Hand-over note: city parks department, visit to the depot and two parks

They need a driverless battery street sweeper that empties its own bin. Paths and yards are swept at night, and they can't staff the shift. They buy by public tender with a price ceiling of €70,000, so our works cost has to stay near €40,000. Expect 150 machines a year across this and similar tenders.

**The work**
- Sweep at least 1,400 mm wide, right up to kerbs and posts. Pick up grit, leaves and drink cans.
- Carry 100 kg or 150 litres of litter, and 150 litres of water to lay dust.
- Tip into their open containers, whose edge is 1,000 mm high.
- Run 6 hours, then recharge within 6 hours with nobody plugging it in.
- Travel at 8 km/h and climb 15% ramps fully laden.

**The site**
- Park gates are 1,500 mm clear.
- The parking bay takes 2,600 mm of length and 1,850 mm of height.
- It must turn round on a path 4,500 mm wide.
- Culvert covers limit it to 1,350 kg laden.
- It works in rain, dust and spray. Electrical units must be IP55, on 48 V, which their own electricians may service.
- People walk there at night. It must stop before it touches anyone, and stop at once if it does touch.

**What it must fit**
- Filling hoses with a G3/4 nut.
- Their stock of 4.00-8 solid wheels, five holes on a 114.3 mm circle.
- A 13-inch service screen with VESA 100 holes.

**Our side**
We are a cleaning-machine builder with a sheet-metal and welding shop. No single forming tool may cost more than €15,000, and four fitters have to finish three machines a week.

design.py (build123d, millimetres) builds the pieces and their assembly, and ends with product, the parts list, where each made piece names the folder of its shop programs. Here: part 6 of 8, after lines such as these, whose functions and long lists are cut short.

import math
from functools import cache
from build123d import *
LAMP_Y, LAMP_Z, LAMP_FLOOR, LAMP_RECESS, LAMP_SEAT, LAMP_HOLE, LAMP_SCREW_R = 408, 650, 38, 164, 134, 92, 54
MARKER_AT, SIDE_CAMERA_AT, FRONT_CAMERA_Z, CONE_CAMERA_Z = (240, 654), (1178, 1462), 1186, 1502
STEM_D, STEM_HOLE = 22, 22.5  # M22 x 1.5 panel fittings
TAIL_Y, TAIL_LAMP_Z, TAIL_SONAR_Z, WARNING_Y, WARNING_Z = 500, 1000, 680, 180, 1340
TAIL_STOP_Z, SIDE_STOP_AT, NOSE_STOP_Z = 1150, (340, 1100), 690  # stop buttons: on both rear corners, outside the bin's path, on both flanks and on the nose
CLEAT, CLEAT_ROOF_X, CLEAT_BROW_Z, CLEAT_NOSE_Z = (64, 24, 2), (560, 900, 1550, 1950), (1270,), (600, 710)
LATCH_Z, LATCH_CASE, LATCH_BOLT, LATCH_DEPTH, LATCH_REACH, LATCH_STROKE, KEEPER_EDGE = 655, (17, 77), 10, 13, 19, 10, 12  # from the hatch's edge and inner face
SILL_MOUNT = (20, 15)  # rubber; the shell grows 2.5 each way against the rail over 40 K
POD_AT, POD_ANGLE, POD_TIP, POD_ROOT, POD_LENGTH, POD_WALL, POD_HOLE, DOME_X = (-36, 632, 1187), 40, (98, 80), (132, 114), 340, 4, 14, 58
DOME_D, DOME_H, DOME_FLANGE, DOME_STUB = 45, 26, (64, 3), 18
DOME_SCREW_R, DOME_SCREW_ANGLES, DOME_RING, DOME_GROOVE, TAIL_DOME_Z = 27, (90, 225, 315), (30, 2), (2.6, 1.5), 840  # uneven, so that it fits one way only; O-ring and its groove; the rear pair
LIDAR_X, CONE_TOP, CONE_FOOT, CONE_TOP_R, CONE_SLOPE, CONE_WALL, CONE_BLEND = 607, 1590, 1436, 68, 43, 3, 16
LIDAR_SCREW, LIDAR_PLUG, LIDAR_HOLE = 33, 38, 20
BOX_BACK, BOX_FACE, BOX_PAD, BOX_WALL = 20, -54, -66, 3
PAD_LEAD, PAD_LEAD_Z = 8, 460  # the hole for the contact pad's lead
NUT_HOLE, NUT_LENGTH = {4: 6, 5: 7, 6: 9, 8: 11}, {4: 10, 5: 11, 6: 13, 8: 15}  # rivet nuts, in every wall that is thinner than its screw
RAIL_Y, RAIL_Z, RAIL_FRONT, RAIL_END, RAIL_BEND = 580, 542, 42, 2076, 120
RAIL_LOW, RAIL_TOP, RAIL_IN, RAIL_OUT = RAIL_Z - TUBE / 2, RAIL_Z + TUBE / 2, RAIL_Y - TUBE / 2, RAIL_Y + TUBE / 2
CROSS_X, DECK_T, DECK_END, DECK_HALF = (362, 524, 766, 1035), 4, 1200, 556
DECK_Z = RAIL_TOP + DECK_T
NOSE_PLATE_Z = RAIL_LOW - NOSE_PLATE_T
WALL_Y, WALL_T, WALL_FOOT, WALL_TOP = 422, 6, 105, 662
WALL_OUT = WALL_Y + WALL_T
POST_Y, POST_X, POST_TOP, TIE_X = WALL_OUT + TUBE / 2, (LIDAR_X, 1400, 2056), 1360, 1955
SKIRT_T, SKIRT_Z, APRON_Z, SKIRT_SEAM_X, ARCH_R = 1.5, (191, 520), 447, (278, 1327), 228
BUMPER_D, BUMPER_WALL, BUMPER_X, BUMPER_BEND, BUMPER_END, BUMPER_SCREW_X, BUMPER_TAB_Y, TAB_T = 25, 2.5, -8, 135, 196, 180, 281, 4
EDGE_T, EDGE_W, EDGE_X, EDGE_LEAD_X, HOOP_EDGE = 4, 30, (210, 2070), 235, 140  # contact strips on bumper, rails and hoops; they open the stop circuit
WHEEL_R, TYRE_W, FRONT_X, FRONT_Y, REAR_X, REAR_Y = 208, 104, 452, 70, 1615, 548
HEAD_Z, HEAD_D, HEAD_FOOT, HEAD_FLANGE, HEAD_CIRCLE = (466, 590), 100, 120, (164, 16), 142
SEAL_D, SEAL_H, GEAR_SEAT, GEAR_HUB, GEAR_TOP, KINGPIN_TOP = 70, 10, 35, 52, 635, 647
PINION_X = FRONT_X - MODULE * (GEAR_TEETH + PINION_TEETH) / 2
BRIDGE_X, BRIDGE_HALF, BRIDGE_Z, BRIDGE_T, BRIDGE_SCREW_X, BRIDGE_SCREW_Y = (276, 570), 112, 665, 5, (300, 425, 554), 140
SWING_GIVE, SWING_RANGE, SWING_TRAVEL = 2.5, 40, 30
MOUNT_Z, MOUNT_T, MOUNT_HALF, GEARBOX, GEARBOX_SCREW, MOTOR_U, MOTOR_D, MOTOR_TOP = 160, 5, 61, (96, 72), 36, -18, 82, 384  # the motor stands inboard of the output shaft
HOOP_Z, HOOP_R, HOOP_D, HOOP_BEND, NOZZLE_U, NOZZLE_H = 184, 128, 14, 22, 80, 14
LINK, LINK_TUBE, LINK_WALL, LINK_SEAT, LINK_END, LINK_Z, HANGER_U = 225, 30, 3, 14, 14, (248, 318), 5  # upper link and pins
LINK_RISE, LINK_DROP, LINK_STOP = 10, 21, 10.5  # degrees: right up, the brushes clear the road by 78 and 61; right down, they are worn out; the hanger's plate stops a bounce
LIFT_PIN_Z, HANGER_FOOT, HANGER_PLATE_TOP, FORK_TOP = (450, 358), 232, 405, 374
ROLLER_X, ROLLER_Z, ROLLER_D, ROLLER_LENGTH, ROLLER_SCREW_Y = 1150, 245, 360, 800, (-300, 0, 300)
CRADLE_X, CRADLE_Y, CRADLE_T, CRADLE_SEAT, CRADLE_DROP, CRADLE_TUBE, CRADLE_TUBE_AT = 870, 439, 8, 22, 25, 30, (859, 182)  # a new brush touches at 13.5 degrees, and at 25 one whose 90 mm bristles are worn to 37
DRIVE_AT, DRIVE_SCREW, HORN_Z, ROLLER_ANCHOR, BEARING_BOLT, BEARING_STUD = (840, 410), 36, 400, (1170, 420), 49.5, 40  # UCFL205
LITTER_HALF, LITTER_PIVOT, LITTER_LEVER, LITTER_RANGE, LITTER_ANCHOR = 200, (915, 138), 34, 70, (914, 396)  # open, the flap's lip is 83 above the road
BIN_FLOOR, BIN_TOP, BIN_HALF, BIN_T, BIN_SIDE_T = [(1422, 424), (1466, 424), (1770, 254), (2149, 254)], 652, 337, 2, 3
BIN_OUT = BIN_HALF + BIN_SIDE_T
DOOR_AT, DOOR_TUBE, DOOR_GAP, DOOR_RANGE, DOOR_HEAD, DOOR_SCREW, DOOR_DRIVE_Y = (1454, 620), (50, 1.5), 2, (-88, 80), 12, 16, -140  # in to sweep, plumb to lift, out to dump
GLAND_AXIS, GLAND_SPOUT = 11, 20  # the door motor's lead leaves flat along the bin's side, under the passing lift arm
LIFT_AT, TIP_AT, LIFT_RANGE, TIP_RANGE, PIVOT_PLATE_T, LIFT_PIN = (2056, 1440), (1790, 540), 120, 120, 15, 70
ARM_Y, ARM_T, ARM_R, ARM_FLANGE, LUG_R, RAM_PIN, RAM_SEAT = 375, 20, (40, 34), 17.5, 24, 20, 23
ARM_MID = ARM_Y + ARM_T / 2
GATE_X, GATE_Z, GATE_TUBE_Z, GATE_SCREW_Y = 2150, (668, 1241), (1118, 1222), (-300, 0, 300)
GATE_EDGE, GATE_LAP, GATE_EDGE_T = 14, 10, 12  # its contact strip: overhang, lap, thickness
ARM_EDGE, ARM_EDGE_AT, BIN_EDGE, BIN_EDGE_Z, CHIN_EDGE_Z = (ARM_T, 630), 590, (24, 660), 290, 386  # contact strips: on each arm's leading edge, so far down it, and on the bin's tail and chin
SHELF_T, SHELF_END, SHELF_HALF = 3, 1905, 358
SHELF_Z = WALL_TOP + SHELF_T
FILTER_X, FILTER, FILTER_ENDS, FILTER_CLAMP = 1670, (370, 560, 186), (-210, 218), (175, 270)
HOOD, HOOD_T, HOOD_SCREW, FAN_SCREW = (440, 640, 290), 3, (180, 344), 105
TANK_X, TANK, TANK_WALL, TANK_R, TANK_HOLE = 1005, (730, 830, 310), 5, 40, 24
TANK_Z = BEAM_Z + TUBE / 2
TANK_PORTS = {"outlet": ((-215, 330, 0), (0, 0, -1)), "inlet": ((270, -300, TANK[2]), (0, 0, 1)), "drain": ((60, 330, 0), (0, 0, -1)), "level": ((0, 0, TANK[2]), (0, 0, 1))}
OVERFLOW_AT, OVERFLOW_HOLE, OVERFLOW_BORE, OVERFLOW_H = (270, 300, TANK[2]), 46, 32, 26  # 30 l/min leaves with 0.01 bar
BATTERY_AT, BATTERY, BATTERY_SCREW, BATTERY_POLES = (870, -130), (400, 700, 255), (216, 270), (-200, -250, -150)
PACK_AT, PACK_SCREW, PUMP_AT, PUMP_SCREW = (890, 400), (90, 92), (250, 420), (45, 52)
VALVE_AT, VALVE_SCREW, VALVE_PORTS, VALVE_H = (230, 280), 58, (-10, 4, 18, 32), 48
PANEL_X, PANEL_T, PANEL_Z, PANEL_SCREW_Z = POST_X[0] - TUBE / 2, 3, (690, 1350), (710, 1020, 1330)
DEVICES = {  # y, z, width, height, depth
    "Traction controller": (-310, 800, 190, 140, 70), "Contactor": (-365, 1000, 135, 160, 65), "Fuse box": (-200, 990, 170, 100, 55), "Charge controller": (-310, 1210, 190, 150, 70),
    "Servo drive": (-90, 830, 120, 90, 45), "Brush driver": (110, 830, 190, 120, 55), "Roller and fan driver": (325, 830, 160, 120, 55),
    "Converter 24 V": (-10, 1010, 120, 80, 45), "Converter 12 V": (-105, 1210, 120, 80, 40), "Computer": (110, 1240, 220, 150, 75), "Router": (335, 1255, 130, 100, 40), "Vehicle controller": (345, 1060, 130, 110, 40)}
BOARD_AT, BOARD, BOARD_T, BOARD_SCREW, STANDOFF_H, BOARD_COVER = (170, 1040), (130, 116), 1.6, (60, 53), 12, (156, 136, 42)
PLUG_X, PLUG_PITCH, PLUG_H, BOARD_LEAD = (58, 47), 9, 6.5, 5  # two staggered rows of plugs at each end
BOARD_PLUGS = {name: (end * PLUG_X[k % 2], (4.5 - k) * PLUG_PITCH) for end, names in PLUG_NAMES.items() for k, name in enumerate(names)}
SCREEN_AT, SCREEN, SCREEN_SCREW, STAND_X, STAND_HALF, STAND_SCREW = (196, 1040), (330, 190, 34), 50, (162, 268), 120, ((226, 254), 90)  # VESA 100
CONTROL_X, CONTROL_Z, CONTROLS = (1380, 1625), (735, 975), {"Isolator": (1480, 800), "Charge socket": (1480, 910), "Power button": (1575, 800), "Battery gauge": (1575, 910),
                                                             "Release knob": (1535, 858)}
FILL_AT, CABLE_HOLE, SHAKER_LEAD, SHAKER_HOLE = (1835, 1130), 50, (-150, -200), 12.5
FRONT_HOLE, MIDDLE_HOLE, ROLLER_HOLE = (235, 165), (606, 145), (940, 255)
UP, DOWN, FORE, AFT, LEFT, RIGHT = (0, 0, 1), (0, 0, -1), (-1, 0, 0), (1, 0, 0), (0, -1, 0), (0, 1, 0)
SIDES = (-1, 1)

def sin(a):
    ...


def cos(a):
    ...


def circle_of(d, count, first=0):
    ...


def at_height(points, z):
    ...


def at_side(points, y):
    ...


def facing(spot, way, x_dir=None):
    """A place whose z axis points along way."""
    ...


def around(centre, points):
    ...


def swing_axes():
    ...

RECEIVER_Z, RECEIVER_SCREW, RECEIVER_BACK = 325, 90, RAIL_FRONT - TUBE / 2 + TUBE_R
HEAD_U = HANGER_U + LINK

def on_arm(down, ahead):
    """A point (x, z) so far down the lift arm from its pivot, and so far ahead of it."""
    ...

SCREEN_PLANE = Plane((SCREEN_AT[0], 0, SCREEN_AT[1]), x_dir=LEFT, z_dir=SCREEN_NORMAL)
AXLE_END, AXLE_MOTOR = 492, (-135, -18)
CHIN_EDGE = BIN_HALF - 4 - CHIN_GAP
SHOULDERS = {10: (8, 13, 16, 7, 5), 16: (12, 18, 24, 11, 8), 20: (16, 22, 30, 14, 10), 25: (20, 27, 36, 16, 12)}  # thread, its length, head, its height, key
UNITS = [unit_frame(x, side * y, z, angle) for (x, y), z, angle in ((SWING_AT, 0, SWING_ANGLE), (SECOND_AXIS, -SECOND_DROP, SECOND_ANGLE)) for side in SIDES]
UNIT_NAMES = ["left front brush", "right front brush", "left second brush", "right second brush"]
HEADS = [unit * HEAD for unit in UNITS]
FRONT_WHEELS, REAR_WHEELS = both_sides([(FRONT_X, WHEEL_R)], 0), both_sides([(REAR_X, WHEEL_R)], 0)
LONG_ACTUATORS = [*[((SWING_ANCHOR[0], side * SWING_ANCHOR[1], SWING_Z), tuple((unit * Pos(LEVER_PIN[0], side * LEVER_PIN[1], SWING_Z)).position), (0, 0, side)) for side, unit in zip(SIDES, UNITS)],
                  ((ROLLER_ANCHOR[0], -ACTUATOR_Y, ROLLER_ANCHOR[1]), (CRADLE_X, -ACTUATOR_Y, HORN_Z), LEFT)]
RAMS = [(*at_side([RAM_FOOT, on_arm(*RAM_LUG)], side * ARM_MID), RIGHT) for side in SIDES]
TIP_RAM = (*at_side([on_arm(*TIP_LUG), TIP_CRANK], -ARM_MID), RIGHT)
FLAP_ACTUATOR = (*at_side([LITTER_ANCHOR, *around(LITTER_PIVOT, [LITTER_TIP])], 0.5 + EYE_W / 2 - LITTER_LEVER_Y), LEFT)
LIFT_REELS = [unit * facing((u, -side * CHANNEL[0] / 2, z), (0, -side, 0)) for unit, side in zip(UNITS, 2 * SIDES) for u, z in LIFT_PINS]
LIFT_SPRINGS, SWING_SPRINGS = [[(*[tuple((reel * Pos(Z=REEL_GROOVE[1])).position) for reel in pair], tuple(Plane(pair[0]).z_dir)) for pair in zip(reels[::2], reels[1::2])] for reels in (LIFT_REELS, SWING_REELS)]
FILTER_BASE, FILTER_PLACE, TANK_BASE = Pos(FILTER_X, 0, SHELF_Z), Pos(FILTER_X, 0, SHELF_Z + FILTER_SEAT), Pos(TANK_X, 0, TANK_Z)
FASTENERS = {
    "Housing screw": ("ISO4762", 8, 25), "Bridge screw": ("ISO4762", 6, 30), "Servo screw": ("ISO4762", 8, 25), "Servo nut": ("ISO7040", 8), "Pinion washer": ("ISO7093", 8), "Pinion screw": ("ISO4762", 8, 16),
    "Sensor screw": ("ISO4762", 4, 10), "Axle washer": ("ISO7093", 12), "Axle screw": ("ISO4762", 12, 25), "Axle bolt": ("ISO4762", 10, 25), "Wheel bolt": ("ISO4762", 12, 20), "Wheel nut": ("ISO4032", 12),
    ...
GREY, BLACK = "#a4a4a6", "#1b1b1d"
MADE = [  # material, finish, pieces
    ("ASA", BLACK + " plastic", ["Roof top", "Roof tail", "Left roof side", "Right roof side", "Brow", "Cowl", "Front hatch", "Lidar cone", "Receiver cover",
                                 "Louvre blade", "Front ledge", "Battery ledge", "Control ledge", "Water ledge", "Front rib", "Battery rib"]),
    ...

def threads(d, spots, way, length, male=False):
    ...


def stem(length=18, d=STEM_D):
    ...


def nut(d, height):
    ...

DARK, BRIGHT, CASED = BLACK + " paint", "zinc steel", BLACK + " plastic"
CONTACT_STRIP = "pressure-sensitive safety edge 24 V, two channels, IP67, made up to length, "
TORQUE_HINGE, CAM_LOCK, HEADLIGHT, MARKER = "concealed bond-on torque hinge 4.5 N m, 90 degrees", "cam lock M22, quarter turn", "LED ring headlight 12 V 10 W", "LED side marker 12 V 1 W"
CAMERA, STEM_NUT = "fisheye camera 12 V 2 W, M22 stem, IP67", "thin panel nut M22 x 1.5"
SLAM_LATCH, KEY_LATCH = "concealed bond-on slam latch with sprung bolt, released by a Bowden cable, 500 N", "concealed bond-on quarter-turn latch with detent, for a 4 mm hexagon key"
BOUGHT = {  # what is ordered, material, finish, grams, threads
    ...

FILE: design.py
    "Shelf edge": (CONTACT_STRIP + "7 x 12 with a gluing foot", "rubber EPDM", "black rubber", 90),
    "Receiver pad": ("pressure-sensitive safety pad 24 V, two channels, fibre-optic and free of metal, IP67, made up to 276 x 278 x 12", "rubber EPDM", BLACK + " plastic", 520),
    "Lead bush": ("flanged cable bush 4.4 x 6.6 x 40", "PA6", CASED, 1),
    "Headlight": (HEADLIGHT, "PC", "white plastic", 380, threads(4, at_height(circle_of(2 * LAMP_SCREW_R, 3, 90), 0), UP, 9)),
    "Headlight lens": (HEADLIGHT, "PC", "#4a4c50 plastic", 60),
    "Side marker": (MARKER, "PC", GREY + " plastic", 18),
    "Marker lens": (MARKER, "PC", "#77787a plastic", 2),
    "Hinge base": (TORQUE_HINGE, "zinc", BRIGHT, 70),
    "Hinge arm": (TORQUE_HINGE, "zinc", BRIGHT, 160),
    "Lock barrel": (CAM_LOCK, "zinc", GREY + " paint", 30, stem(14)),
    "Lock plug": (CAM_LOCK, "zinc", GREY + " paint", 15, threads(5, [(0, 0, -16.9)], UP, 9.9)),
    "Latch case": (SLAM_LATCH, "ABS", CASED, 45),
    "Latch bolt": (SLAM_LATCH, "stainless steel", "stainless steel", 40),
    "Latch keeper": ("bond-on keeper for a 10 mm latch bolt", "zinc", BRIGHT, 30),
    "Key latch": (KEY_LATCH, "zinc", BRIGHT, 12),
    "Key latch cam": (KEY_LATCH, "zinc", BRIGHT, 12),
    "Release knob": ("pull knob with twist lock for five Bowden cables, M22 stem", "PA6", CASED, 90, stem(36)),
    **{f"{name} seal": (f"self-adhesive EPDM sealing strip 3.6 x 2.6, {length} long", "rubber EPDM", "black rubber", grams)
       for name, length, grams in (("Front", 1950, 20), ("Battery", 1290, 13), ("Control", 1110, 11), ("Water", 710, 7))},
    "Roof sealant": ("polyurethane seam sealant, as a bead", "rubber", "black rubber", 50),
    "Tail tape": ("glass tape 50 mm, laid in methacrylate adhesive", "acrylic", "white plastic", 130),
    "Sill mount": ("rubber mount 20 x 15, M6 male and female", "rubber NR", "black rubber", 16, threads(6, [(0, 0, 0)], UP, 9) + threads(6, [(0, 0, SILL_MOUNT[1])], UP, WALL_T, True)),
    "Wing nut": ("wing nut DIN 315 M6", "steel", BRIGHT, 8, nut(6, 8)),
    "Cone seal": ("EPDM fillet strip 30 x 4, joined to a ring", "rubber EPDM", BLACK + " plastic", 70),
    "Shell buffer": ("plug-in rubber buffer for 25 mm square tube", "rubber EPDM", "black rubber", 18),
    "Deck grommet": ("cable grommet for a 50 mm hole", "rubber EPDM", "black rubber", 8),
    "Hood grommet": ("cable grommet for a 12.5 mm hole", "rubber EPDM", "black rubber", 1),
    "Lock cam": ("cranked lock cam with lead-in ramps, 8 mm square", "steel", BRIGHT, 40),
    **{name: (STEM_NUT, "PA6", CASED, 3, nut(STEM_D, 5)) for name in ("Stem nut", "Cone nut", "Control nut", "Lock nut")},
}
OWN_THREADS = {  # between two made pieces, or finer than the coarse pitch
    "Kingpin": threads(30, [(0, 0, KINGPIN_TOP)], DOWN, KINGPIN_TOP - GEAR_TOP + 0.5, True),
}
WET_PINS = ("Link pin", "Litter pin", "Cradle pin")  # they run in bushes, in the spray


def standard(name, kind, d, length=0):
    if kind == "ISO7379":
        thread, reach = SHOULDERS[d][:2]
        grade, material, finish = ("A4-80 stainless", "stainless steel", "stainless steel") if name in WET_PINS else ("12.9, zinc flake", "steel", BRIGHT)
        return {"bought": f"shoulder screw ISO 7379 {d} x {length}, M{thread}, {grade}", "material": material, "finish": finish, "threads": threads(thread, [(0, 0, -length)], DOWN, reach, True)}
    if kind == "RIVET NUT":
        return {"bought": f"knurled blind rivet nut M{d}, small countersunk head", "material": "steel", "finish": BRIGHT, "set": True, "threads": threads(d, [(0, 0, 0)], DOWN, NUT_LENGTH[d])}
    if kind == "DOWEL":
        return {"bought": f"dowel pin ISO 8734 {d} m6 x {length}", "material": "steel", "finish": "steel"}
    if kind == "ISO7093":
        return {"bought": f"large washer ISO 7093 for M{d}", "material": "steel", "finish": BRIGHT}
    return {"bought": f"{kind} M{d}" + f"x{length}" * bool(length)}


def piece_list():
    pieces = {name: {"folder": name.lower().replace(" ", "_"), "material": material, "finish": finish} for material, finish, names in MADE for name in names}
    pieces |= {name: dict(zip(("bought", "material", "finish", "grams", "threads"), facts)) for name, facts in BOUGHT.items()}
    pieces |= {name: standard(name, *size) for name, size in FASTENERS.items()}
    pieces["Angle magnet"] = {"bought": "MAGNET 10x3"}
    pieces["Dome ring"] = {"bought": f"ORING {DOME_RING[0]}x{DOME_RING[1]}"}
    for name in ("Wheel bolt", "Wheel nut", "Side flap screw", "Apron screw", "Skirt screw", "Bumper end screw", "Bumper tab screw", "Motor screw", "Dome screw"):
        pieces[name]["finish"] = "blackened steel"
    for name, own in OWN_THREADS.items():
        pieces[name]["threads"] = own
    return pieces


# ---------------------------------------------------------------- What moves, and what holds

def of(name, *numbers):
    """Copies of a piece by number; all of them if no number is given."""
    return [f"{name}-{k}" for k in numbers or range(1, len(PLACES[name]) + 1)]


def every(*names):
    return [copy for name in names for copy in of(name)]


def share(k, count, *names):
    """The k-th of count equal shares of these pieces' copies."""
    return [copy for name in names for size in [len(PLACES[name]) // count] for copy in of(name)[k * size:(k + 1) * size]]


def place_of(copy):
    name, number = copy.rsplit("-", 1)
    return PLACES[name][int(number) - 1]


def spot(place, point=(0, 0, 0)):
    return [round(v, 10) for v in (place * Pos(*point)).position]


def way(place, direction=UP):
    return [round(v, 10) for v in (place * Pos(*direction)).position - place.position]


WHEEL_NAMES = ["left front wheel", "right front wheel", "left rear wheel", "right rear wheel"]
SWING_NAMES = ["left swing", "right swing"]
HATCHES = {  # panel, hinges, slam latches; they have no handles, and are drawn open by the service key's hook
    "front hatch": ("Front hatch-1", (1,), (1,)), "battery hatch": ("Battery hatch-1", (2, 3), (2, 3)), "control hatch": ("Control hatch-1", (4,), ()), "water hatch": ("Water hatch-1", (5,), ()),
    "right hatch": ("Battery hatch-2", (6, 7), (4, 5))}
HATCH_FITTINGS = {"front hatch": ["Front rib-1", "Front rib-2"], "battery hatch": ["Battery rib-1"], "water hatch": ["Key latch-1"], "right hatch": ["Battery rib-2"]}
HATCH_LOCKS = {"control hatch": {"lock": 90}, "water hatch": {"key latch": 90}}
HEAD_PIECES = ("Brush mount", "Brush fork", "Brush motor", "Motor screw", "Nozzle", "Nozzle screw")
BRUSH_PIECES = ("Brush shaft", "Brush hub", "Hub washer", "Hub screw", "Side brush", "Brush screw")
LINK_PIECES = ("Brush link", "Link bush", "Link seal")


def unit_pins(k, half):
    """Pins and nuts of brush unit k: half 0 on its hanger, 1 on its fork."""
    return share(2 * k + half, 8, "Link pin", "Link nut", "Spring pin", "Spring nut") + of("Spring reel", 2 * k + half + 1)


def on_hatch(name):
    """What is bonded to a hatch."""
    _, hinges, latches = HATCHES[name]
    return of("Hinge arm", *hinges) + [f"Latch keeper-{k}" for k in latches] + HATCH_FITTINGS.get(name, [])

def body_list():
    bodies = {
        "frame": of("Perimeter rail"),
        "fork": every("Kingpin", "Wheel blade", "Stub axle", "Gear key", "Steering gear", "Kingpin nut", "Angle magnet", "Kingpin cone", "Kingpin foot cone", "Wheel bearing inner", "Bearing spacer", "Axle washer", "Axle screw"),
        "steering pinion": every("Steering output", "Steering pinion", "Pinion washer", "Pinion screw"),
        "cradle": every("Left cradle arm", "Right cradle arm", "Cradle tube", "Cradle bush", "Flange bearing", "Bearing stud", "Bearing washer", "Bearing nut", "Roller motor", "Drive screw", "Belt",
                        "Guard spacer", "Belt guard", "Guard screw") + of("Actuator pin", 6),
        "litter flap": every("Litter bar", "Litter lever", "Litter bush", "Litter flap", "Litter strip", "Litter screw") + of("Flap actuator pin", 2),
        "flap actuator": of("Flap actuator"), "flap actuator rod": of("Flap actuator rod"),
        "roller": every("Roller core", "Roller brush", "Keeper washer", "Keeper screw", "Roller shaft", "Roller screw", "Bearing insert", "Insert screw", "Pulley key", "Roller pulley", "Pulley screw"),
        "roller drive": every("Roller motor shaft", "Drive pulley", "Drive pulley screw"),
        "lift arms": every("Lift arm", "Arm tube", "Arm boss", "Arm bush", "Arm edge", "Rear cover", "Cover edge", "Cover screw", "Cover rivet nut") + of("Ram bush", 3, 4, 5),
        "bin": every("Bin floor", "Bin side", "Bin top", "Bin edge", "Chin edge", "Crank plate", "Trunnion", "Tip crank", "Trunnion pin", "Crank pin", "Door motor", "Door idler", "Door screw", "Door gland"),
        "bin door": every("Door tube", "Door leaf", "Door drive", "Door drive screw"),
        "tip cylinder": of("Tip cylinder") + share(4, 5, "Ram pin", "Ram nut"), "tip cylinder rod": of("Tip piston"), "impeller": of("Impeller"), "lock": every("Lock plug", "Lock cam", "Lock screw"),
        **{name: [panel, *on_hatch(name)] for name, (panel, *_) in HATCHES.items()},
        **{f"latch {k + 1}": [bolt] for k, bolt in enumerate(of("Latch bolt"))}, "key latch": of("Key latch cam"),
    }
    bodies["control hatch"] += every("Lock barrel", "Lock nut")
    for k, side in enumerate(("left", "right")):
        bodies[WHEEL_NAMES[k]] = share(k, 2, "Wheel hub", "Wheel bearing outer", "Wheel bolt") + share(k, 4, "Tyre", "Rim")
        bodies[WHEEL_NAMES[k + 2]] = share(k, 2, "Half shaft", "Wheel nut") + share(k + 2, 4, "Tyre", "Rim")
        bodies[SWING_NAMES[k]] = share(k, 2, "Swing lever", "Swing spindle", "Swing hanger", "Spindle washer", "Spindle screw") + unit_pins(k, 0) + of("Hanger plate", k + 1) + of("Actuator pin", 2 * k + 2)
        bodies[SWING_NAMES[k]] += of("Hook pin", 2 * k + 2) + of("Spring reel", len(LIFT_REELS) + 2 * k + 2)
        bodies |= {f"{side} lift cylinder": of("Lift cylinder", k + 1) + share(2 * k, 5, "Ram pin", "Ram nut"), f"{side} lift cylinder rod": of("Lift piston", k + 1) + share(2 * k + 1, 5, "Ram pin", "Ram nut")}
    for k, name in enumerate((*SWING_NAMES, "cradle")):
        bodies |= {f"{name} actuator": of("Long actuator", k + 1), f"{name} actuator rod": of("Long actuator rod", k + 1)}
    for k, name in enumerate(UNIT_NAMES):
        bodies |= {f"{name} lower link": share(2 * k, 8, *LINK_PIECES), f"{name} upper link": share(2 * k + 1, 8, *LINK_PIECES),
                   f"{name} actuator": of("Lift actuator", k + 1), f"{name} actuator rod": of("Lift actuator rod", k + 1),
                   f"{name} head": share(k, 4, *HEAD_PIECES) + unit_pins(k, 1) + of("Guard hoop")[k:k + 1] + of("Hoop edge")[k:k + 1], name: share(k, 4, *BRUSH_PIECES)}
    return bodies


def hinge(name, on, at, axis, limits=None, moves=None, **more):
    return {"name": name, "type": "hinge", "on": on, "moves": moves or name, "at": list(at), "axis": list(axis), **({"range": list(limits)} if limits else {}), **more}


def actuators():
    """Name, the body that carries it, the body that it pushes, its two eyes, their axis, and how far it goes in and out."""
    rows = [(f"{name} actuator", "frame", name, *actuator, stroke) for name, actuator, stroke in zip((*SWING_NAMES, "cradle"), LONG_ACTUATORS, ((-72, 6), (-72, 6), (-68, 2)))]
    rows += [(f"{name} actuator", (*SWING_NAMES, "frame", "frame")[k], f"{name} head", spot(unit, (HANGER_U, 0, LIFT_PIN_Z[0])), spot(unit, (HEAD_U, 0, LIFT_PIN_Z[1])), way(unit, RIGHT), (-17, 30.5))
             for k, (name, unit) in enumerate(zip(UNIT_NAMES, UNITS))]
    rows += [(f"{side} lift cylinder", "frame", "lift arms", *ram, (-0.5, 364)) for side, ram in zip(("left", "right"), RAMS)]
    return rows + [("tip cylinder", "lift arms", "bin", *TIP_RAM, (-0.5, 228)), ("flap actuator", "frame", "litter flap", *FLAP_ACTUATOR, (-41, 1))]


def joint_list():
    joints = [
        hinge("steering", "frame", (FRONT_X, 0, HEAD_Z[0]), UP, (-70, 70), "fork"),
        hinge("steering pinion", "frame", (PINION_X, 0, GEAR_TOP), UP),
        *[hinge(name, "fork", spot(wheel, (0, 0, FRONT_Y)), LEFT) for name, wheel in zip(WHEEL_NAMES, FRONT_WHEELS)],
        *[hinge(name, "frame", spot(wheel, (0, 0, AXLE_END)), LEFT) for name, wheel in zip(WHEEL_NAMES[2:], REAR_WHEELS)],
        *[hinge(name, "frame", (x, y, NOSE_PLATE_Z), (0, 0, side), (-SWING_GIVE, SWING_RANGE)) for name, (x, y), side in zip(SWING_NAMES, swing_axes(), SIDES)],
        hinge("roller lift", "frame", (CRADLE_X, 0, ROLLER_Z), RIGHT, (0, CRADLE_DROP), "cradle"),
        hinge("roller", "cradle", (ROLLER_X, 0, ROLLER_Z), RIGHT),
        hinge("roller drive", "cradle", (DRIVE_AT[0], CRADLE_Y, DRIVE_AT[1]), RIGHT),
        hinge("bin lift", "frame", (LIFT_AT[0], 0, LIFT_AT[1]), LEFT, (0, LIFT_RANGE), "lift arms"),
        # the controller shuts the door, then turns the tip with the lift to keep the bin level; only at the top does the tip run alone
        hinge("bin tip", "lift arms", (TIP_AT[0], 0, TIP_AT[1]), RIGHT, (0, TIP_RANGE), "bin", after={"bin lift": LIFT_RANGE}),
        hinge("bin door", "bin", (DOOR_AT[0], 0, DOOR_AT[1]), RIGHT, DOOR_RANGE, after={"bin lift": LIFT_RANGE}),
        hinge("litter flap", "frame", (LITTER_PIVOT[0], 0, LITTER_PIVOT[1]), RIGHT, (0, LITTER_RANGE)),
        hinge("fan", "frame", (FILTER_X, 0, SHELF_Z + HOOD[2] + 130), UP, moves="impeller"),
    ]
    for k, (name, unit, head) in enumerate(zip(UNIT_NAMES, UNITS, HEADS)):
        carrier, pin = (*SWING_NAMES, "frame", "frame")[k], way(unit, RIGHT)
        joints += [hinge(f"{name} lift", carrier, spot(unit, (HANGER_U, 0, LINK_Z[0])), pin, (-LINK_RISE, LINK_DROP), f"{name} lower link"),
                   hinge(f"{name} upper link", carrier, spot(unit, (HANGER_U, 0, LINK_Z[1])), pin),
                   hinge(f"{name} head", f"{name} lower link", spot(unit, (HEAD_U, 0, LINK_Z[0])), pin),
                   hinge(name, f"{name} head", spot(head, (0, 0, MOUNT_Z)), way(head, (0, 0, SIDES[k % 2])))]
    for name, carrier, _, start, end, pin, stroke in actuators():
        joints += [hinge(name, carrier, start, pin), {"name": f"{name} rod", "type": "slide", "on": name, "moves": f"{name} rod", "at": list(start), "axis": list((Vector(end) - Vector(start)).normalized()), "range": list(stroke)}]
    for name, (_, (first, *_), latches) in HATCHES.items():
        place, freed = place_of(f"Hinge base-{first}"), HATCH_LOCKS.get(name, {f"latch {k}": LATCH_STROKE for k in latches})
        joints += [hinge(name, "frame", spot(place), way(place, FORE), (0, 90), holds_by=of("Hinge base", first) + of("Hinge arm", first), after=freed)]
        joints += [{"name": f"latch {k}", "type": "slide", "on": "frame", "moves": f"latch {k}", "at": spot(bolt, (0, 0, -LATCH_DEPTH)), "axis": way(bolt, RIGHT), "range": [0, LATCH_STROKE],
                    "holds_by": of("Latch case", k) + of("Latch bolt", k)} for k in latches for bolt in [place_of(f"Latch bolt-{k}")]]
    lock, key = place_of("Lock cam-1"), place_of("Key latch-1")
    return joints + [hinge("lock", "control hatch", spot(lock), way(lock), (0, 90), holds_by=every("Lock barrel", "Lock plug")),
                     hinge("key latch", "water hatch", spot(key), way(key), (0, 90), holds_by=every("Key latch", "Key latch cam"))]


def loop_list():
    """A slotted eye's pin is taken at the end of the slot on which it hangs."""
    return [*[{"between": [f"{name} rod", pushed], "at": list(end), "axis": list(pin)} for name, _, pushed, _, end, pin, _ in actuators()],
            *[{"between": [f"{name} upper link", f"{name} head"], "at": spot(unit, (HEAD_U, 0, LINK_Z[1])), "axis": way(unit, RIGHT)} for name, unit in zip(UNIT_NAMES, UNITS)]]


def spring_list():
    rows = [(f"Lift spring-{k + 1}", (*SWING_NAMES, "frame", "frame")[k], f"{name} head", LIFT_SPRINGS[k]) for k, name in enumerate(UNIT_NAMES)]
    rows += [(f"Swing spring-{k + 1}", "frame", name, SWING_SPRINGS[k]) for k, name in enumerate(SWING_NAMES)]
    return [{"copy": copy, "from": [carrier, list(start)], "to": [pulled, list(end)]} for copy, carrier, pulled, (start, end, _) in rows]


def drive(joint, fixed, moving, k, rated, peak, speed, brake=False):
    return {"joint": joint, "by": [f"{fixed}-1" if fixed == "Axle housing" else f"{fixed}-{k}", f"{moving}-{k}"], "rated": rated, "peak": peak, "speed": speed, "brake": brake}


def drive_list():
    """Actuators and cylinders are rated at their shortest lever; both lift cylinders count, and the two rear wheels share one motor through its differential."""
    return [
        drive("steering", "Steering servo", "Steering output", 1, 150, 300, 40, True),
        *[drive(name, "Axle housing", "Half shaft", k + 1, 100, 290, 770, True) for k, name in enumerate(WHEEL_NAMES[2:])],
        *[drive(name, "Long actuator", "Long actuator rod", k + 1, 100, 130, 11, True) for k, name in enumerate(SWING_NAMES)],
        *[drive(f"{name} lift", "Lift actuator", "Lift actuator rod", k + 1, 55, 70, 5, True) for k, name in enumerate(UNIT_NAMES)],
        *[drive(name, "Brush motor", "Brush shaft", k + 1, 8, 16, 720) for k, name in enumerate(UNIT_NAMES)],
        drive("roller lift", "Long actuator", "Long actuator rod", 3, 160, 210, 3, True),
        drive("roller", "Roller motor", "Roller motor shaft", 1, 14, 30, 3000),
        drive("bin lift", "Lift cylinder", "Lift piston", 1, 1850, 2000, 7, True),
        drive("bin tip", "Tip cylinder", "Tip piston", 1, 370, 400, 12, True),
        drive("bin door", "Door motor", "Door drive", 1, 20, 25, 90, True),
        drive("litter flap", "Flap actuator", "Flap actuator rod", 1, 24, 27, 30, True),
        drive("fan", "Fan", "Impeller", 1, 1.15, 2.3, 24000),
    ]


def joined(kind, *rows):
    """Each row: the copies on the left are joined to those on the right; one to all, or in equal shares."""
    pairs = []
    for ones, others in rows:
        few, many = sorted((ones, others), key=len)
        pairs += [[few[k * len(few) // len(many)], copy, kind] for k, copy in enumerate(many)]
    return pairs


def across(kind, names, supports):
    return [[copy, support, kind] for copy in names for support in supports]


def join_list():
    rail, walls, roof_sides, flanks = of("Perimeter rail"), of("Side wall"), every("Left roof side", "Right roof side"), every("Left side panel", "Right side panel")
    cleats, arms, pods = of("Cleat"), every("Left cradle arm", "Right cradle arm"), every("Left sensor arm", "Right sensor arm")
    roof, brow = 2 * len(CLEAT_ROOF_X), 2 * len(CLEAT_ROOF_X + CLEAT_BROW_Z)
    return [
        # MIG fillet welds; the bin is TIG welded, and the bearing studs are plug welded
        *joined("weld", (rail, every("Cross member", "Outrigger", "Skirt post", "Skirt stay", "Skirt tab", "Receiver plate", "Deck")), (of("Nose plate"), of("Cross member", 1, 2)), (of("Deck"), every("Cross member", "Front post")),
                (of("Cross member", 4), walls), (walls, of("Outrigger")), (walls, of("Axle seat")), (walls, of("Gusset")), (of("Axle seat"), of("Gusset")), (of("Outrigger"), of("Rear post")),
                (of("Front long member"), of("Anchor boss", 1, 2, 4, 5)), (walls[:1], of("Anchor boss", 3)), (of("Cross member", 3), of("Fixed hanger")),
                (of("Tank beam"), of("Front post")), (of("Tank beam"), of("Rear post", 1, 3)), (of("Brace"), of("Rear post")), (of("Top rail"), of("Front post")), (of("Top rail"), of("Rear post")),
                (of("Cross bar", 4), of("Rear post", 1, 3) + of("Ram lug")), (of("Top rail"), of("Pivot plate", 1, 2)), (of("Top rail"), of("Shell stay")), (of("Mast"), of("Cross bar", 5) + of("Lidar plate")),
                (of("Control panel"), of("Rear post", 1)), (of("Fill bracket"), of("Brace", 1)),
                (of("Deck"), every("Front long member", "Rear long member")), (of("Nose plate"), of("Swing stop")), (of("Tunnel hood"), every("Litter lug", "Litter bracket")), (walls, of("Funnel plate")), (of("Mouth frame"), of("Funnel plate")),
                (of("Cross bar", 6), of("Pivot plate")), (of("Rear post", 4), of("Prop stud")), (of("Litter bar"), of("Litter lever")), (of("Steering bridge"), of("Bridge end")), (of("Door tube"), of("Door leaf")),
                (of("Wheel blade"), every("Kingpin", "Stub axle")), (of("Swing lever"), of("Swing spindle")), (of("Swing lever"), of("Swing hanger")), (every("Swing hanger", "Fixed hanger"), of("Hanger plate")),
                (of("Brush mount"), of("Brush fork")), (of("Brush mount", 1, 2), of("Guard hoop")),
                (of("Lift arm"), of("Arm boss", 1, 2)), (of("Lift arm"), of("Arm boss", 3, 4)),
                (of("Cradle tube"), arms), (arms, of("Bearing stud")), (of("Bin side", 1), of("Crank plate")), (of("Crank plate"), of("Trunnion", 1) + of("Tip crank")),
                (of("Bin floor"), of("Bin top")), (of("Bin side"), of("Trunnion")), (of("Bin side", 1), of("Tip crank")), (of("Filter hood"), every("Hood end", "Hood frame", "Filter guide")), (of("Bumper"), every("Bumper tab", "Bumper end"))),
        *across("weld", every("Tunnel hood", "Tunnel ramp", "Mouth frame", "Filter shelf"), walls), *across("weld", of("Cross bar", 1, 2, 3), of("Tank beam")), *across("weld", of("Cross bar", 5, 6) + of("Roof bow"), of("Top rail")),
        *across("weld", of("Front long member"), of("Cross member", 2, 3)), *across("weld", of("Rear long member"), of("Cross member", 3, 4)),
        *across("weld", every("Bin floor", "Bin top"), of("Bin side")), *across("weld", of("Arm tube"), of("Lift arm")),
        *joined("press", (of("Gear base"), of("Case dowel")), (of("Steering housing"), every("Kingpin cup", "Kingpin foot cup", "Kingpin seal")), (of("Kingpin"), every("Kingpin cone", "Kingpin foot cone")), (of("Wheel hub"), of("Wheel bearing outer")),
                (of("Swing housing"), of("Swing bush")), (of("Brush link"), of("Link bush")), (arms, of("Cradle bush")), (of("Arm boss"), of("Arm bush")),
                (of("Ram lug"), of("Ram bush", 1, 2)), (of("Lift arm"), of("Ram bush", 3, 4)), (of("Lift arm", 1), of("Ram bush", 5)), (of("Litter lever"), of("Litter bush")),
                (rail, of("Lead bush")), (of("Shell stay"), of("Shell buffer")), (of("Electrics panel"), of("Standoff")), (of("Water tank"), every("Tank fitting", "Drain cock", "Overflow elbow", "Level sensor"))),
        # rivet nuts are set after coating
        *joined("stake", (of("Deck"), every("Deck rivet nut", "Battery rivet nut")), (of("Tank beam"), of("Strap rivet nut")), (of("Front post"), of("Post rivet nut")), (rail, of("Rail rivet nut")),
                (of("Arm tube"), of("Cover rivet nut")), (of("Skirt post"), of("Skirt rivet nut")), (of("Skirt post", 1, 3), of("Flange rivet nut")), (every("Tunnel hood", "Tunnel ramp"), of("Flap rivet nut")),
                (of("Filter shelf"), of("Shelf rivet nut")), (of("Filter hood"), every("Fan rivet nut", "Clamp rivet nut")), (of("Hood frame"), of("Lid rivet nut")), (of("Electrics panel"), of("Panel rivet nut")),
                (pods, of("Arm rivet nut")), (pods + flanks, of("Dome rivet nut"))),
        # methacrylate adhesive on the shell, contact adhesive on the seals
        *joined("glue", (of("Kingpin"), of("Angle magnet")), (of("Mouth frame"), of("Mouth seal")), (of("Filter shelf"), every("Dust seal", "Shelf edge")), (of("Filter"), of("Filter gasket")), (of("Receiver cover"), every("Receiver", "Receiver pad")),
                (of("Lift arm"), of("Arm edge")), (of("Bin floor"), every("Bin edge", "Chin edge")), (of("Board cover"), of("Board seal")),
                (of("Roof bow"), of("Bow pad")), (of("Bumper"), of("Bumper edge")), (rail, of("Rail edge")), (every("Left skirt", "Right skirt"), of("Skirt edge")), (of("Guard hoop"), of("Hoop edge")), (of("Rear cover"), of("Cover edge")), (of("Filter lid"), of("Lid gasket")),
                (roof_sides, flanks), (of("Roof tail"), roof_sides + of("Roof top")), (of("Tail tape"), roof_sides + every("Roof top", "Roof tail")),
                (of("Nose"), roof_sides + of("Cowl") + cleats[brow:]), (of("Roof top"), cleats[:roof] + every("Roof sealant", "Cone seal")), (of("Brow"), cleats[roof:brow]), (flanks, of("Sill bracket")),
                (roof_sides[:1], cleats[:brow:2]), (roof_sides[1:], cleats[1:brow:2] + of("Hinge base", 1)), (flanks[:1], cleats[brow::2] + of("Hinge base", 2, 3, 4, 5)), (flanks[1:], cleats[brow + 1::2] + of("Hinge base", 6, 7)),
                (of("Front ledge"), roof_sides + every("Brow", "Cowl", "Front seal")), (flanks, of("Battery ledge")), (flanks[:1], every("Control ledge", "Water ledge")),
                (every("Battery ledge", "Control ledge", "Water ledge"), every("Battery seal", "Control seal", "Water seal")), (roof_sides, of("Louvre blade")),
                (roof_sides[:1], of("Latch case", 1)), (flanks, of("Latch case", 2, 3, 4, 5)), *[([panel], on_hatch(name)) for name, (panel, *_) in HATCHES.items()]),
        *joined("snap", (of("Nose"), of("Sonar", 1, 2, 3, 4)), (flanks, of("Sonar", 5, 6)), (flanks, of("Side marker")), (of("Deck"), of("Deck grommet")), (of("Filter hood"), of("Hood grommet"))),
    ]


# ---------------------------------------------------------------- Cables and hoses

LANE_X, LANE_PITCH, LANES = 452, 9, 7  # cables drop in front of the electrics panel
SIDE_LOOM_Y, TOP_LOOM_Z, FLOOR_LOOM_Z, UNDER_DECK_Z, RISER_X, OVERFLOW_Y, TIP_LOOM_Y = 496, 1415, 730, 502, 1335, 525, 312
OVER_BATTERY_Z, SHELF_LEAD_Y, ARM_LEAD_Y = 840, 334, 338  # the left loom leaves the battery its way out
PIVOT_LOOP, TRUNNION_LOOP = [(0, 10), (52, -48)], 55  # the corners of the leads' free loop, from the lift arms' pivot; their way round the trunnion
POWER, SIGNAL, WATER, OIL = "orange rubber", "black rubber", "blue rubber", "black rubber"


def route(d, finish, points):
    """A cable through corners, each rounded; a point on a moving body is (body, point)."""
    marks = [(p[0], Vector(p[1])) if isinstance(p[0], str) else ("frame", Vector(p)) for p in points]
    marks = [mark for mark, before in zip(marks, [None, *marks]) if not before or (mark[1] - before[1]).length > 2]
    through = []
    for k, ((start_body, start), (end_body, end)) in enumerate(zip(marks, marks[1:])):
        run, first, last = end - start, k == 0, k == len(marks) - 2
        ahead, bend = run.normalized(), min(4 * d + 4, run.length * (0.9 if first or last else 0.47))
        through += [[body, [round(v, 1) for v in point], [round(v, 3) for v in ahead]] for body, point in ((start_body, start + ahead * bend * (not first)), (end_body, end - ahead * bend * (not last)))]
    return {"d": d, "finish": finish, "through": through}


def socket(name, free):
    """A device's next free socket, or one of the IO board's plugs, as the first points of a cable."""
    if name in BOARD_PLUGS:
        x, y = BOARD_PLUGS[name]
        return [spot(place_of("IO board-1"), point) for point in ((x, y, PLUG_H), (math.copysign(BOARD_COVER[0] / 2 + 17, x), y, PLUG_H))]
    return [spot(place_of(f"{name}-1"), (*free[name].pop(0), DEVICES[name][4] + 8))]


def lead(copy, back, more=40):
    """The last two points of a cable that enters a fitting from behind."""
    return [spot(place_of(copy), (0, 0, -back - more)), spot(place_of(copy), (0, 0, -back))]


def overhead(y, points):
    """Over the cross bar and back under the roof."""
    return [(None, y, TOP_LOOM_Z), (points[0][0], y, TOP_LOOM_Z), (*points[0][:2], TOP_LOOM_Z), *points]


def to_controls(name, k):
    """Along the left flank, and in behind the control panel."""
    x, z = CONTROLS[name]
    y, low = -SIDE_LOOM_Y - 14 * (k % 2), 770 + 14 * k
    high = OVER_BATTERY_Z + 14 * k
    return [(None, y, high), (RISER_X - 20 * k, y, high), (RISER_X - 20 * k, y, low), (RISER_X - 20 * k, 50 - WALL_OUT, low), (x, 50 - WALL_OUT, z), lead(f"{name}-1", 36)[1]]


def under_deck(hole, side, k):
    """Down through a hole in the deck, side by side with the others."""
    x, y = hole[0], side * hole[1]
    dx, dy = [*circle_of(28, 6), (0, 0)][k]
    over = [(None, y + dy, FLOOR_LOOM_Z if hole == FRONT_HOLE else PANEL_Z[0] - 40)]
    return [*over, (x + dx, y + dy, over[0][2]), (x + dx, y + dy, UNDER_DECK_Z - (47 if hole == FRONT_HOLE else 12))]


def down_the_arm(y):
    """In a free loop behind the lift arms' pivot, which has the slack for the whole lift, and through the tail's slot with the arm."""
    return [*at_side(around(LIFT_AT, PIVOT_LOOP), y), ("lift arms", *at_side([on_arm(130, -10)], y)), ("lift arms", (LIFT_AT[0] - 10, y, 1080))]


def to_bin(k):
    """The way of a contact strip's lead: down the inside of the right arm, and round the front of the trunnion, so that it unwinds as the bin turns."""
    y = TIP_LOOM_Y - 10 - 8 * k
    return (overhead(y, [(TIE_X + 45, y, TOP_LOOM_Z)]) + down_the_arm(y) + [("lift arms", *at_side([on_arm(down, 8 - 14 * k)], ARM_Y - 8)) for down in (520, 840)]
            + [("bin", (TIP_AT[0] - TRUNNION_LOOP, BIN_OUT + 8 + 6 * k, TIP_AT[1] + z)) for z in (30, -60)])


def brush_leads(k):
    """The ways to a brush unit's motor, lift actuator, nozzle and contact strip; they hang slack beside its links."""
    name, unit, head, side = UNIT_NAMES[k], UNITS[k], HEADS[k], SIDES[k % 2]
    hole, carrier, lift = (FRONT_HOLE, MIDDLE_HOLE)[k // 2], (*SWING_NAMES, "frame", "frame")[k], place_of(f"Lift actuator-{k + 1}")
    on = lambda body, place, *points: [(body, spot(place, (u, side * v, z))) for u, v, z in points]
    gland = MOTOR_TOP - 24
    return (under_deck(hole, side, 0) + on(carrier, unit, (120, 70, 440)) + on(f"{name} head", head, (-128, 62, gland - 10), (-113, 0, gland), (MOTOR_U - 10 - MOTOR_D / 2, 0, gland)),
            under_deck(hole, side, 1) + on(carrier, unit, (110, 56, 455)) + on(f"{name} actuator", lift, (168, 44, 30), (168, 0, 30), (141, 0, 30)),
            under_deck(hole, side, 2) + on(carrier, unit, (120, 84, 425)) + on(f"{name} head", head, (-90, 56, 250), (-20, 74, 215), (NOZZLE_U - 20, 74, 205), (NOZZLE_U + 14, 52, MOUNT_Z + 7), (NOZZLE_U + 14, 20, MOUNT_Z + 7)),
            under_deck(hole, side, 5) + on(carrier, unit, (120, 98, 440)) + on(f"{name} head", head, (-90, 70, 260), (10, 120, HOOP_Z + 24), (*[(HOOP_R + HOOP_D / 2 + EDGE_T) * f(HOOP_EDGE / 2) for f in (cos, sin)], HOOP_Z + 3)))

def wiring():
    """Diameter, the device or plug that it starts at, and its way; None stands for its own lane."""
    poles = [(BATTERY_AT[0] + BATTERY[0] / 2 + 18, BATTERY_AT[1] + y, DECK_Z + 200) for y in BATTERY_POLES]
    to_battery = lambda k: [(None, -SIDE_LOOM_Y - 28, OVER_BATTERY_Z + 14 * k), *[(1130 + 30 * k, -SIDE_LOOM_Y - 28, z) for z in (OVER_BATTERY_Z + 14 * k, poles[k][2] + 16 * k - 32)], (1130 + 30 * k, *poles[k][1:]), poles[k]]
    axle = (REAR_X + AXLE_MOTOR[0], -319, WHEEL_R + AXLE_MOTOR[1] + 25)
    to_axle = lambda d: [(None, -SIDE_LOOM_Y, 900 + d), (RISER_X + d, -SIDE_LOOM_Y, 900 + d), (RISER_X + d, -SIDE_LOOM_Y + 20, 440 + d), (axle[0] + d / 2, -POST_Y - 12, 440 + d), (axle[0] + d / 2, -POST_Y - 12, axle[2]), axle]
    (pack_x, pack_y), ram, tip = PACK_AT, place_of("Lift cylinder-1"), place_of("Tip cylinder-1")
    long_end = lambda k, body: [(body, spot(place_of(f"Long actuator-{k}"), (x, 0, 35))) for x in (170, 141)]
    rows = [
        (12, "Fuse box", to_controls("Isolator", 0)), (12, "Fuse box", to_battery(1)), (5, "Charge controller", to_battery(2)), (12, "Charge controller", to_controls("Charge socket", 1)),
        (BOARD_LEAD, "button", to_controls("Power button", 2)), (5, "Fuse box", to_controls("Battery gauge", 3)),
        (14, "Charge controller", under_deck(FRONT_HOLE, -1, 4) + [(100, 0, UNDER_DECK_Z - 47), (100, 0, RECEIVER_Z + 60), (RECEIVER_BACK + 18, 0, RECEIVER_Z + 60)]),
        *[(11, "Traction controller", to_axle(12 * phase)) for phase in range(3)], (7, "Traction controller", to_axle(36)),
        (10, "Servo drive", [(None, 0, BRIDGE_Z + 232), (PINION_X + 48, 0, BRIDGE_Z + 232)]), (5, "Vehicle controller", [(None, 0, FLOOR_LOOM_Z + 30), (FRONT_X, 0, FLOOR_LOOM_Z), (FRONT_X, 0, BRIDGE_Z + 30)]),
        (13, "Roller and fan driver", under_deck(ROLLER_HOLE, 1, 0) + [("cradle", (DRIVE_AT[0] + 20, 170, DRIVE_AT[1] + 30)), ("cradle", (DRIVE_AT[0], 190, DRIVE_AT[1])), ("cradle", (DRIVE_AT[0], CRADLE_Y - 196, DRIVE_AT[1]))]),
        (9, "Roller and fan driver", overhead(130, [(FILTER_X, 0, 1300), (FILTER_X, 0, SHELF_Z + HOOD[2] + 240)])),
        (6, "Roller and fan driver", overhead(SHAKER_LEAD[1], [spot(FILTER_PLACE, (SHAKER_LEAD[0], SHAKER_LEAD[1] + run, FILTER[2] + 29)) for run in (0, 30)])),
        (12, "Fuse box", [(None, pack_y + 80, DECK_Z + 80), (pack_x - 192, pack_y + 80, DECK_Z + 80)]),
        (5, "Roller and fan driver", [(None, pack_y + 94, DECK_Z + 92), (pack_x - 188, pack_y + 94, DECK_Z + 92)]),  # the start contactor's coil
        (5, "Brush driver", under_deck(ROLLER_HOLE, 1, 3) + [(860, -110, UNDER_DECK_Z - 22), *[("flap actuator", spot(place_of("Flap actuator-1"), (x, y, 30))) for x, y in ((168, -44), (168, 0), (141, 0))]]),
        (6, "Brush driver", overhead(TIP_LOOM_Y, [(TIE_X + 45, TIP_LOOM_Y, TOP_LOOM_Z)]) + down_the_arm(TIP_LOOM_Y) + [("lift arms", *at_side([on_arm(down, -20)], ARM_Y - 8)) for down in (520, 840)]
         + [("bin", (x, BIN_OUT + GLAND_AXIS, DOOR_AT[1])) for x in (TIP_AT[0] - TRUNNION_LOOP, DOOR_AT[0] + GLAND_SPOUT, DOOR_AT[0])] + [("bin", (DOOR_AT[0], BIN_HALF, DOOR_AT[1]))]),
        (4, "Contactor", overhead(TIP_LOOM_Y + 14, [(TIE_X + 45, TIP_LOOM_Y + 14, TOP_LOOM_Z)]) + down_the_arm(TIP_LOOM_Y + 14)[:-1]
         + [("lift arms", (x, TIP_LOOM_Y + 14, GATE_Z[1] + 8)) for x in (GATE_X - 70, GATE_X + BIN_T)]),
        (4, "Contactor", under_deck(FRONT_HOLE, 1, 4)[:2] + [(FRONT_HOLE[0] - 7, FRONT_HOLE[1] - 12, RAIL_Z), (120, 0, RAIL_Z), (BUMPER_X - BUMPER_D / 2, 0, RAIL_Z)]),
        (4, "Contactor", under_deck(FRONT_HOLE, 1, 6) + [(60, FRONT_HOLE[1] - 10, APRON_Z - 25), (0, FRONT_HOLE[1] - 10, APRON_Z - 25), (-10, 120, PAD_LEAD_Z), (-20, 0, PAD_LEAD_Z), (BOX_FACE, 0, PAD_LEAD_Z)]),
        (4, "Contactor", overhead(SHELF_LEAD_Y, [(1432, SHELF_LEAD_Y, SHELF_Z + 20), *[(SHELF_END + 6, SHELF_LEAD_Y, SHELF_Z + up) for up in (20, 0)]])),
        *[(4, "Contactor", to_bin(k) + [("bin", spot(place_of(strip), (length / 2 + out, 0, GATE_EDGE_T / 2 - back))) for out, back in ((26, 40), (26, -10), (0, -2))])
          for k, (strip, length) in enumerate((("Chin edge-2", CHIN_EDGE), ("Bin edge-1", BIN_EDGE[1])))],
        (6, "Contactor", [(None, 440, SIDE_STOP_AT[1]), *lead("Stop button-4", 40)]),
        (5, "Vehicle controller", [(None, -SIDE_LOOM_Y, FILL_AT[1] - 45), *[spot(place_of("Fill valve-1"), (x, 45, 15)) for x in (90, 15)]]),
        (6, "Roller and fan driver", [(None, pack_y - 95, 670), (pack_x - 200, pack_y - 95, 670), (pack_x - 38, pack_y - 95, DECK_Z + 170), (pack_x - 38, pack_y - 60, DECK_Z + 170)]),
        (5, "Brush driver", under_deck(MIDDLE_HOLE, -1, 4)[:2] + [(MIDDLE_HOLE[0] - 7, -MIDDLE_HOLE[1] - 12, UNDER_DECK_Z + 12), (CROSS_X[2] - 50, -MIDDLE_HOLE[1] + 10, UNDER_DECK_Z + 12),
                                                                   (CROSS_X[2] + 40, -MIDDLE_HOLE[1] - 30, UNDER_DECK_Z + 10), (CROSS_X[2] + 40, -SIDE_LOOM_Y, UNDER_DECK_Z + 10), (960, -SIDE_LOOM_Y, UNDER_DECK_Z)] + long_end(3, "cradle actuator")),
        (BOARD_LEAD, "pump", [(None, PUMP_AT[1] - 90, 640), (PUMP_AT[0] - 20, PUMP_AT[1] - 90, DECK_Z + 38), (PUMP_AT[0] - 20, PUMP_AT[1] - 35, DECK_Z + 38)]),
        (BOARD_LEAD, "valve", [(None, VALVE_AT[1] - 45, 620), (VALVE_AT[0] - 32, VALVE_AT[1] - 45, 620), (VALVE_AT[0] - 32, VALVE_AT[1] - 13, 620)]),
        (5, "Vehicle controller", overhead(-ARM_MID, [spot(ram, (130, 0, 140)), *[("left lift cylinder", spot(ram, (130, 0, z))) for z in (70, 25)]])),
        (5, "Vehicle controller", overhead(-TIP_LOOM_Y + 14, [(TIE_X + 45, 14 - TIP_LOOM_Y, TOP_LOOM_Z)]) + down_the_arm(14 - TIP_LOOM_Y) + [("tip cylinder", spot(tip, (130, y, 0))) for y in (64, 25)]),
        (BOARD_LEAD, "level", overhead(60, [(TANK_X, 0, 1300), (TANK_X, 0, TANK_Z + TANK[2] + 24)])),
        (8, "Computer", [(None, 145, SCREEN_AT[1] - 10), spot(SCREEN_PLANE.location, (-145, 0, -60)), spot(SCREEN_PLANE.location, (-145, 0, -12))]),
        (7, "Router", [(None, 0, TOP_LOOM_Z - 20), (LIDAR_X - LIDAR_PLUG, 0, TOP_LOOM_Z - 20), (LIDAR_X - LIDAR_PLUG, 0, CONE_TOP - 18)]),
        (5, "Computer", [(None, 20, TOP_LOOM_Z - 30), *lead("Cone camera-1", 18)]), (5, "Computer", [(None, 0, FRONT_CAMERA_Z - 20), *lead("Camera-1", 18)]),
        (5, "Computer", overhead(80, lead("Camera-4", 18))), (5, "Router", overhead(-280, lead("Radio antenna-1", 18))),
    ]
    for k, side in enumerate(SIDES):
        forward = lambda points, z: [(None, points[0][1], z), (*points[0][:2], z), *points]
        rearward = lambda points, z: [(None, side * SIDE_LOOM_Y, z), (points[0][0], side * SIDE_LOOM_Y, z), *points]
        pod, swing = place_of(("Left sensor arm-1", "Right sensor arm-1")[k]), long_end(k + 1, f"{SWING_NAMES[k]} actuator")
        rows += [(5, "Brush driver", under_deck(MIDDLE_HOLE, side, 3)[:2] + [(MIDDLE_HOLE[0] - 14, side * MIDDLE_HOLE[1], 448), (*swing[0][1][:2], 448), *swing]),
                 (BOARD_LEAD, f"headlight {k + 1}", forward(lead(f"Headlight-{k + 1}", 44), 790)), (BOARD_LEAD, f"marker {k + 1}", forward(lead(f"Side marker-{k + 1}", 18, 50), 800)),
                 *[(BOARD_LEAD, f"sonar {2 * k + n}", forward(lead(f"Sonar-{2 * k + n}", 18, 60), 760 + 10 * n)) for n in (1, 2)],
                 (BOARD_LEAD, f"sonar {k + 5}", rearward(lead(f"Sonar-{k + 5}", 18, 30), 1030)), (BOARD_LEAD, f"tail lamp {k + 1}", rearward(lead(f"Tail lamp-{k + 1}", 18, 30), 1042)),
                 (6, "Contactor", rearward(lead(f"Stop button-{k + 1}", 40, 30), 1054)), (5, "Vehicle controller", overhead(side * WARNING_Y, lead(f"Warning lamp-{k + 1}", 18))),
                 (4, "Contactor", under_deck(FRONT_HOLE, side, 3)[:2] + [(FRONT_HOLE[0] - 14, side * FRONT_HOLE[1], RAIL_Z), (EDGE_LEAD_X, side * (RAIL_IN - 80), RAIL_Z), (EDGE_LEAD_X, side * RAIL_OUT, RAIL_Z)]),
                 (4, "Contactor", brush_leads(k)[3]),
                 (5, "Computer", overhead(side * 300, lead(f"Camera-{k + 2}", 18, 50))), (5, "Computer", overhead(side * 320, lead(f"Antenna-{k + 1}", 18))),
                 (4, "Contactor", overhead(side * ARM_LEAD_Y, [(TIE_X + 45, side * ARM_LEAD_Y, TOP_LOOM_Z)]) + down_the_arm(side * ARM_LEAD_Y)[:-1] + [("lift arms", *at_side([on_arm(255, 47)], side * ARM_LEAD_Y))]
                  + [("lift arms", spot(place_of(f"Arm edge-{k + 1}"), (-ARM_EDGE[1] / 2 - out, 0, GATE_EDGE_T / 2))) for out in (16, 0)])]
        for d, device_name, beside in ((6, "Router", 2.5), (4, "Contactor", -3.5)):  # a dome's data, and its protective fields
            plug = lambda number, more: [spot(place_of(f"Dome sensor-{number}"), (beside, 0, -DOME_STUB - back)) for back in (more, 0)]
            rows += [(d, device_name, [(None, side * 330, POD_AT[2] + beside), *[spot(pod, (x, 0, beside)) for x in (POD_LENGTH + 20, 150)], *plug(k + 1, 36)]),
                     (d, device_name, rearward(plug(k + 3, 30), 1012 + 2 * beside))]
    for k in range(4):
        motor, lift, *_ = brush_leads(k)
        rows += [(8, "Brush driver", motor), (5, "Brush driver", lift)]
    rows += [(6, "Contactor", [(None, -440, SIDE_STOP_AT[1]), *lead("Stop button-3", 40)]),
             (6, "Contactor", [(None, -150, 780), (90, -150, 780), *lead("Stop button-5", 40)])]  # past the screen's stand
    return rows


JUMPERS = [  # between devices on the panel: diameter, from, to
    (12, "Fuse box", "Contactor"), (12, "Contactor", "Fuse box"), *[(12, "Fuse box", "Traction controller")] * 2, (10, "Fuse box", "Servo drive"), (12, "Fuse box", "Brush driver"), (14, "Fuse box", "Roller and fan driver"),
    (14, "Charge controller", "Fuse box"), (6, "Vehicle controller", "Contactor"), (8, "Fuse box", "Converter 24 V"), (8, "Fuse box", "Converter 12 V"), (8, "Converter 24 V", "Brush driver"),
    (6, "Converter 12 V", "Computer"), (5, "Converter 12 V", "Router"), (5, "Converter 12 V", "Vehicle controller"), (BOARD_LEAD, "Converter 12 V", "supply"), (6, "Computer", "Router"), (5, "Computer", "Vehicle controller"),
    (BOARD_LEAD, "CAN in", "Vehicle controller"), (BOARD_LEAD, "stop", "Contactor"), (BOARD_LEAD, "CAN out", "Roller and fan driver"), (5, "Roller and fan driver", "Brush driver"), (5, "Brush driver", "Servo drive"),
    (5, "Servo drive", "Traction controller"), (5, "Traction controller", "Charge controller")]


def hoses():
    pump = lambda side: [(PUMP_AT[0] + 60, PUMP_AT[1] + side * 20, z) for z in (DECK_Z + 100, FLOOR_LOOM_Z + 20 * side)]
    port = lambda name, out: spot(TANK_BASE * facing(*TANK_PORTS[name]), (0, 0, out))
    fill, inlet, outlet, valve_z = spot(place_of("Fill valve-1"), (45, 0, 15)), port("inlet", 110), port("outlet", 110), DECK_Z + 190
    rows = [(16, WATER, [fill, (inlet[0], *fill[1:]), (inlet[0], fill[1], inlet[2]), inlet, port("inlet", 22)]),
            (14, WATER, [port("outlet", 22), outlet, (690, outlet[1] - 10, 660), (480, outlet[1] - 10, 660), (430, *pump(-1)[1][1:]), *pump(-1)[::-1]])]
    valve, vent, drain = place_of("Water valve-1"), spot(place_of("Overflow elbow-1"), (0, 50, OVERFLOW_H)), port("drain", 115)
    rows += [(OVERFLOW_BORE + 8, WATER, [vent, (vent[0], OVERFLOW_Y, vent[2]), (vent[0], OVERFLOW_Y, SKIRT_Z[0] + 30)]),
             (16, WATER, [port("drain", 50), drain, *[(x, POST_Y + 32, z) for x, z in ((drain[0], drain[2]), (vent[0] + 45, drain[2]), (vent[0] + 45, SKIRT_Z[0] + 30))]]),
             (12, WATER, [*pump(1), (VALVE_AT[0] - 32, *pump(1)[1][1:]), spot(valve, (-32, 62, 140)), spot(valve, (-32, 62, 18)), spot(valve, (-32, 32, 18))])]
    rows += [(6, WATER, [spot(valve, (VALVE_PORTS[k], 0, VALVE_H)), (VALVE_AT[0] + VALVE_PORTS[k], VALVE_AT[1], FLOOR_LOOM_Z + 20), (410 + 8 * k, VALVE_AT[1], FLOOR_LOOM_Z + 20),
                         (410 + 8 * k, leads[0][1], FLOOR_LOOM_Z + 20), *[(520, *leads[0][1:])] * (k > 1), *leads[1:]]) for k in range(4) for leads in brush_leads(k)[2:3]]
    for n, side in enumerate(SIDES):  # a pressure and a return hose to each cylinder
        block_x, run_z = PACK_AT[0] - 15 + 23 * side, 805 + 14 * side
        start = lambda y, x: [(block_x, PACK_AT[1] + y, valve_z), (block_x, PACK_AT[1] + y, run_z), (x + 14 * n, PACK_AT[1] + y, run_z)]
        for k, (body, y) in enumerate((("left lift cylinder", -20), ("right lift cylinder", 5))):
            ram, flank = place_of(f"Lift cylinder-{k + 1}"), SIDES[k] * (ARM_MID - 30)
            rows += [(10, OIL, [*start(y, 1230), (1230 + 14 * n, flank, run_z), (1600 + 20 * n, flank, run_z + 50), *[(body, spot(ram, (76 + 22 * n, 0, z))) for z in (-110, -46)]])]
        inner, tip = -TIP_LOOM_Y - 14 * n, place_of("Tip cylinder-1")
        rows += [(10, OIL, [*start(-45, 1270), (1270 + 14 * n, inner, run_z), (1435, inner, run_z), (1435, inner, TOP_LOOM_Z), (TIE_X + 45, inner, TOP_LOOM_Z),
                            *down_the_arm(inner), *[("tip cylinder", spot(tip, (76 + 22 * n, y, 36))) for y in (64, 16)]])]
    return rows
